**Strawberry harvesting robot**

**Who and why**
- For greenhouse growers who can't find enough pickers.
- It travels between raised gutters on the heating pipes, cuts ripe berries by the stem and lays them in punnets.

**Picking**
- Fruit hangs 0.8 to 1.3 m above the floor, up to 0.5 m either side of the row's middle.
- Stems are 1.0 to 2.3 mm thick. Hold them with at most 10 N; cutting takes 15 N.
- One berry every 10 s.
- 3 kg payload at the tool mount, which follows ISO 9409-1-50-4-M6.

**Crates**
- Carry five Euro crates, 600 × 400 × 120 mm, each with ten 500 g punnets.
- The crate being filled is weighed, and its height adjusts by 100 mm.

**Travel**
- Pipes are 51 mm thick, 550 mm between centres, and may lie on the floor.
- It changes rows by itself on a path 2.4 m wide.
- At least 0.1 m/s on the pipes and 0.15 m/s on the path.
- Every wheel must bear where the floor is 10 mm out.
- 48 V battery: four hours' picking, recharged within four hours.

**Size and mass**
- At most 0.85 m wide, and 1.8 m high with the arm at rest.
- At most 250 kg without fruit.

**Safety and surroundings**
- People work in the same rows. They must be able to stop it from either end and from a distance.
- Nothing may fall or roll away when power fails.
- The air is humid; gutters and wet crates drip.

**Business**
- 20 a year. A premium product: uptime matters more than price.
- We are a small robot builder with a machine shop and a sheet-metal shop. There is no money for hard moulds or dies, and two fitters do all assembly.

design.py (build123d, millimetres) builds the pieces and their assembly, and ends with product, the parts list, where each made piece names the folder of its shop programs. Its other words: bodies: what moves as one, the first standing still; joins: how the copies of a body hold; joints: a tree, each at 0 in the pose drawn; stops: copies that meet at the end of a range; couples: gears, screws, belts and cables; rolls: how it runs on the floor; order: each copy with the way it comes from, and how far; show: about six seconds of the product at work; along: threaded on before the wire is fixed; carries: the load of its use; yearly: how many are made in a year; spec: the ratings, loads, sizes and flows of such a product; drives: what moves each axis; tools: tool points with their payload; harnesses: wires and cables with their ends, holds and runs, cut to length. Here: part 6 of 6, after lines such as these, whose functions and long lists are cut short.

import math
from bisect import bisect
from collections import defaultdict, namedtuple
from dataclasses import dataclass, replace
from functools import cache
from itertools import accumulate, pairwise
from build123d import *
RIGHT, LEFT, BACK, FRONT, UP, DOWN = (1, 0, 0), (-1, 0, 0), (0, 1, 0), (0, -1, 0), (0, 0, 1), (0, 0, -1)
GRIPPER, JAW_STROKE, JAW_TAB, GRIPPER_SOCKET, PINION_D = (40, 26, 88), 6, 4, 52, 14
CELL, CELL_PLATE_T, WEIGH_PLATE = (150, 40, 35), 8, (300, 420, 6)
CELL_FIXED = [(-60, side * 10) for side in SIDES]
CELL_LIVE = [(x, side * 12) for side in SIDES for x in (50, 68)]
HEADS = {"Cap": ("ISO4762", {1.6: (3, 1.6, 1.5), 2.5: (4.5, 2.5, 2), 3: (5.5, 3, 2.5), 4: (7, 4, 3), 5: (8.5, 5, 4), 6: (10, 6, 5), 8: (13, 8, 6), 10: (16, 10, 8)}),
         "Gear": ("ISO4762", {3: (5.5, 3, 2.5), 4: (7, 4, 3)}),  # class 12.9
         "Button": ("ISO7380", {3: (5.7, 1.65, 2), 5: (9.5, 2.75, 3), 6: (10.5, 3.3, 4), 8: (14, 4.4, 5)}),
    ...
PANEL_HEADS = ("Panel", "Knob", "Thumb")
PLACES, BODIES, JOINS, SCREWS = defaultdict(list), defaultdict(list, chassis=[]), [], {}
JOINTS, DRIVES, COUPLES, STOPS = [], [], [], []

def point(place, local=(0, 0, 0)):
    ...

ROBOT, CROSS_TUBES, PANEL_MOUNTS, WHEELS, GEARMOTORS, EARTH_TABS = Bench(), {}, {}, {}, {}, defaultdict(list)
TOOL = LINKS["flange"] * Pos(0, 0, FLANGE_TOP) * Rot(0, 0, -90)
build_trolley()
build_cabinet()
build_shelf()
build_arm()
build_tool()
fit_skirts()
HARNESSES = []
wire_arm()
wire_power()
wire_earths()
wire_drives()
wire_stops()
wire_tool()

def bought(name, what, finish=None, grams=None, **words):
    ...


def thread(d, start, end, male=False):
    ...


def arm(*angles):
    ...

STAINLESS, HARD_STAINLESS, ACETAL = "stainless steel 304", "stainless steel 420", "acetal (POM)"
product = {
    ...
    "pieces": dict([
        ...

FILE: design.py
        bought("Load cell", "digital single-point load cell 30 kg, RS-485, 5 V", "aluminium", 380, threads=[*(thread(6, (*p, 0), (*p, 12)) for p in CELL_FIXED), *(thread(6, (*p, CELL[2]), (*p, CELL[2] - 12)) for p in CELL_LIVE)]),
        bought("Lock nut M4", "ISO10511 M4"),
        bought("Lock nut M6", "ISO7040 M6"),
        bought("Lock nut M8", "ISO7040 M8"),
        bought("Lock nut M10", "ISO7040 M10"),
        bought("Tie mount", "self-adhesive cable tie mount 18x18", "black plastic", 0.7, material="PA6"),
        # screws without a lock nut are set with medium thread locker
        *(bought(name, f"{HEADS[kind][0]} {name.split()[-1]}", "zinc steel") for name, (kind, d, length) in SCREWS.items() if kind not in ("Gear", *PANEL_HEADS)),
        *(bought(name, f"{HEADS[kind][0]} M{d}x{length} 12.9", "blackened steel") for name, (kind, d, length) in SCREWS.items() if kind == "Gear"),
        *(bought(name, f"{HEADS[kind][0]} M{d}x{length}", "stainless steel", material=STAINLESS, threads=[thread(d, (0, 0, 0), (0, 0, -length), True)])
          for name, (kind, d, length) in SCREWS.items() if kind in PANEL_HEADS),
    ]),
    "bodies": BODIES,
    "joins": JOINS,
    "joints": JOINTS,
    "stops": STOPS,
    "couples": COUPLES,
    "drives": DRIVES,
    "tools": [{"on": "Tool flange-1", "at": point(TOOL), "payload_kg": 3}],
    "rolls": {"along": BACK, "wheels": [list(pair) for pair in WHEELS.items()]},
    "harnesses": HARNESSES,
    "order": ROBOT.steps,
    "carries": [{"on": ["Weigh plate-1"], "newtons": 65}, {"on": [f"Crate runner-{k + 1}" for k in range(8)], "newtons": 250}],
    "show": [{"move": {"roll": 250, "right jaw": JAW_STROKE, "lift": -20}, "seconds": 1.2},
             {"move": arm(-13, 19, 25, -6, 53, 34, -50), "seconds": 1},
             {"move": {"right jaw": 0}, "seconds": 0.4},
             {"move": arm(-25, -2, 14, -12, 46, 13, -42), "seconds": 0.6},
             {"move": {**arm(-36, 0, -2, -40, -23, 48, 2), "lift": 0}, "seconds": 1.3},
             {"move": {"right jaw": JAW_STROKE}, "seconds": 0.4},
             {"move": {**arm(0, 0, 0, 0, 0, 0, 0), "right jaw": 0}, "seconds": 1.1}],
    "spec": {"grams": 200000, "volts": 48},
}
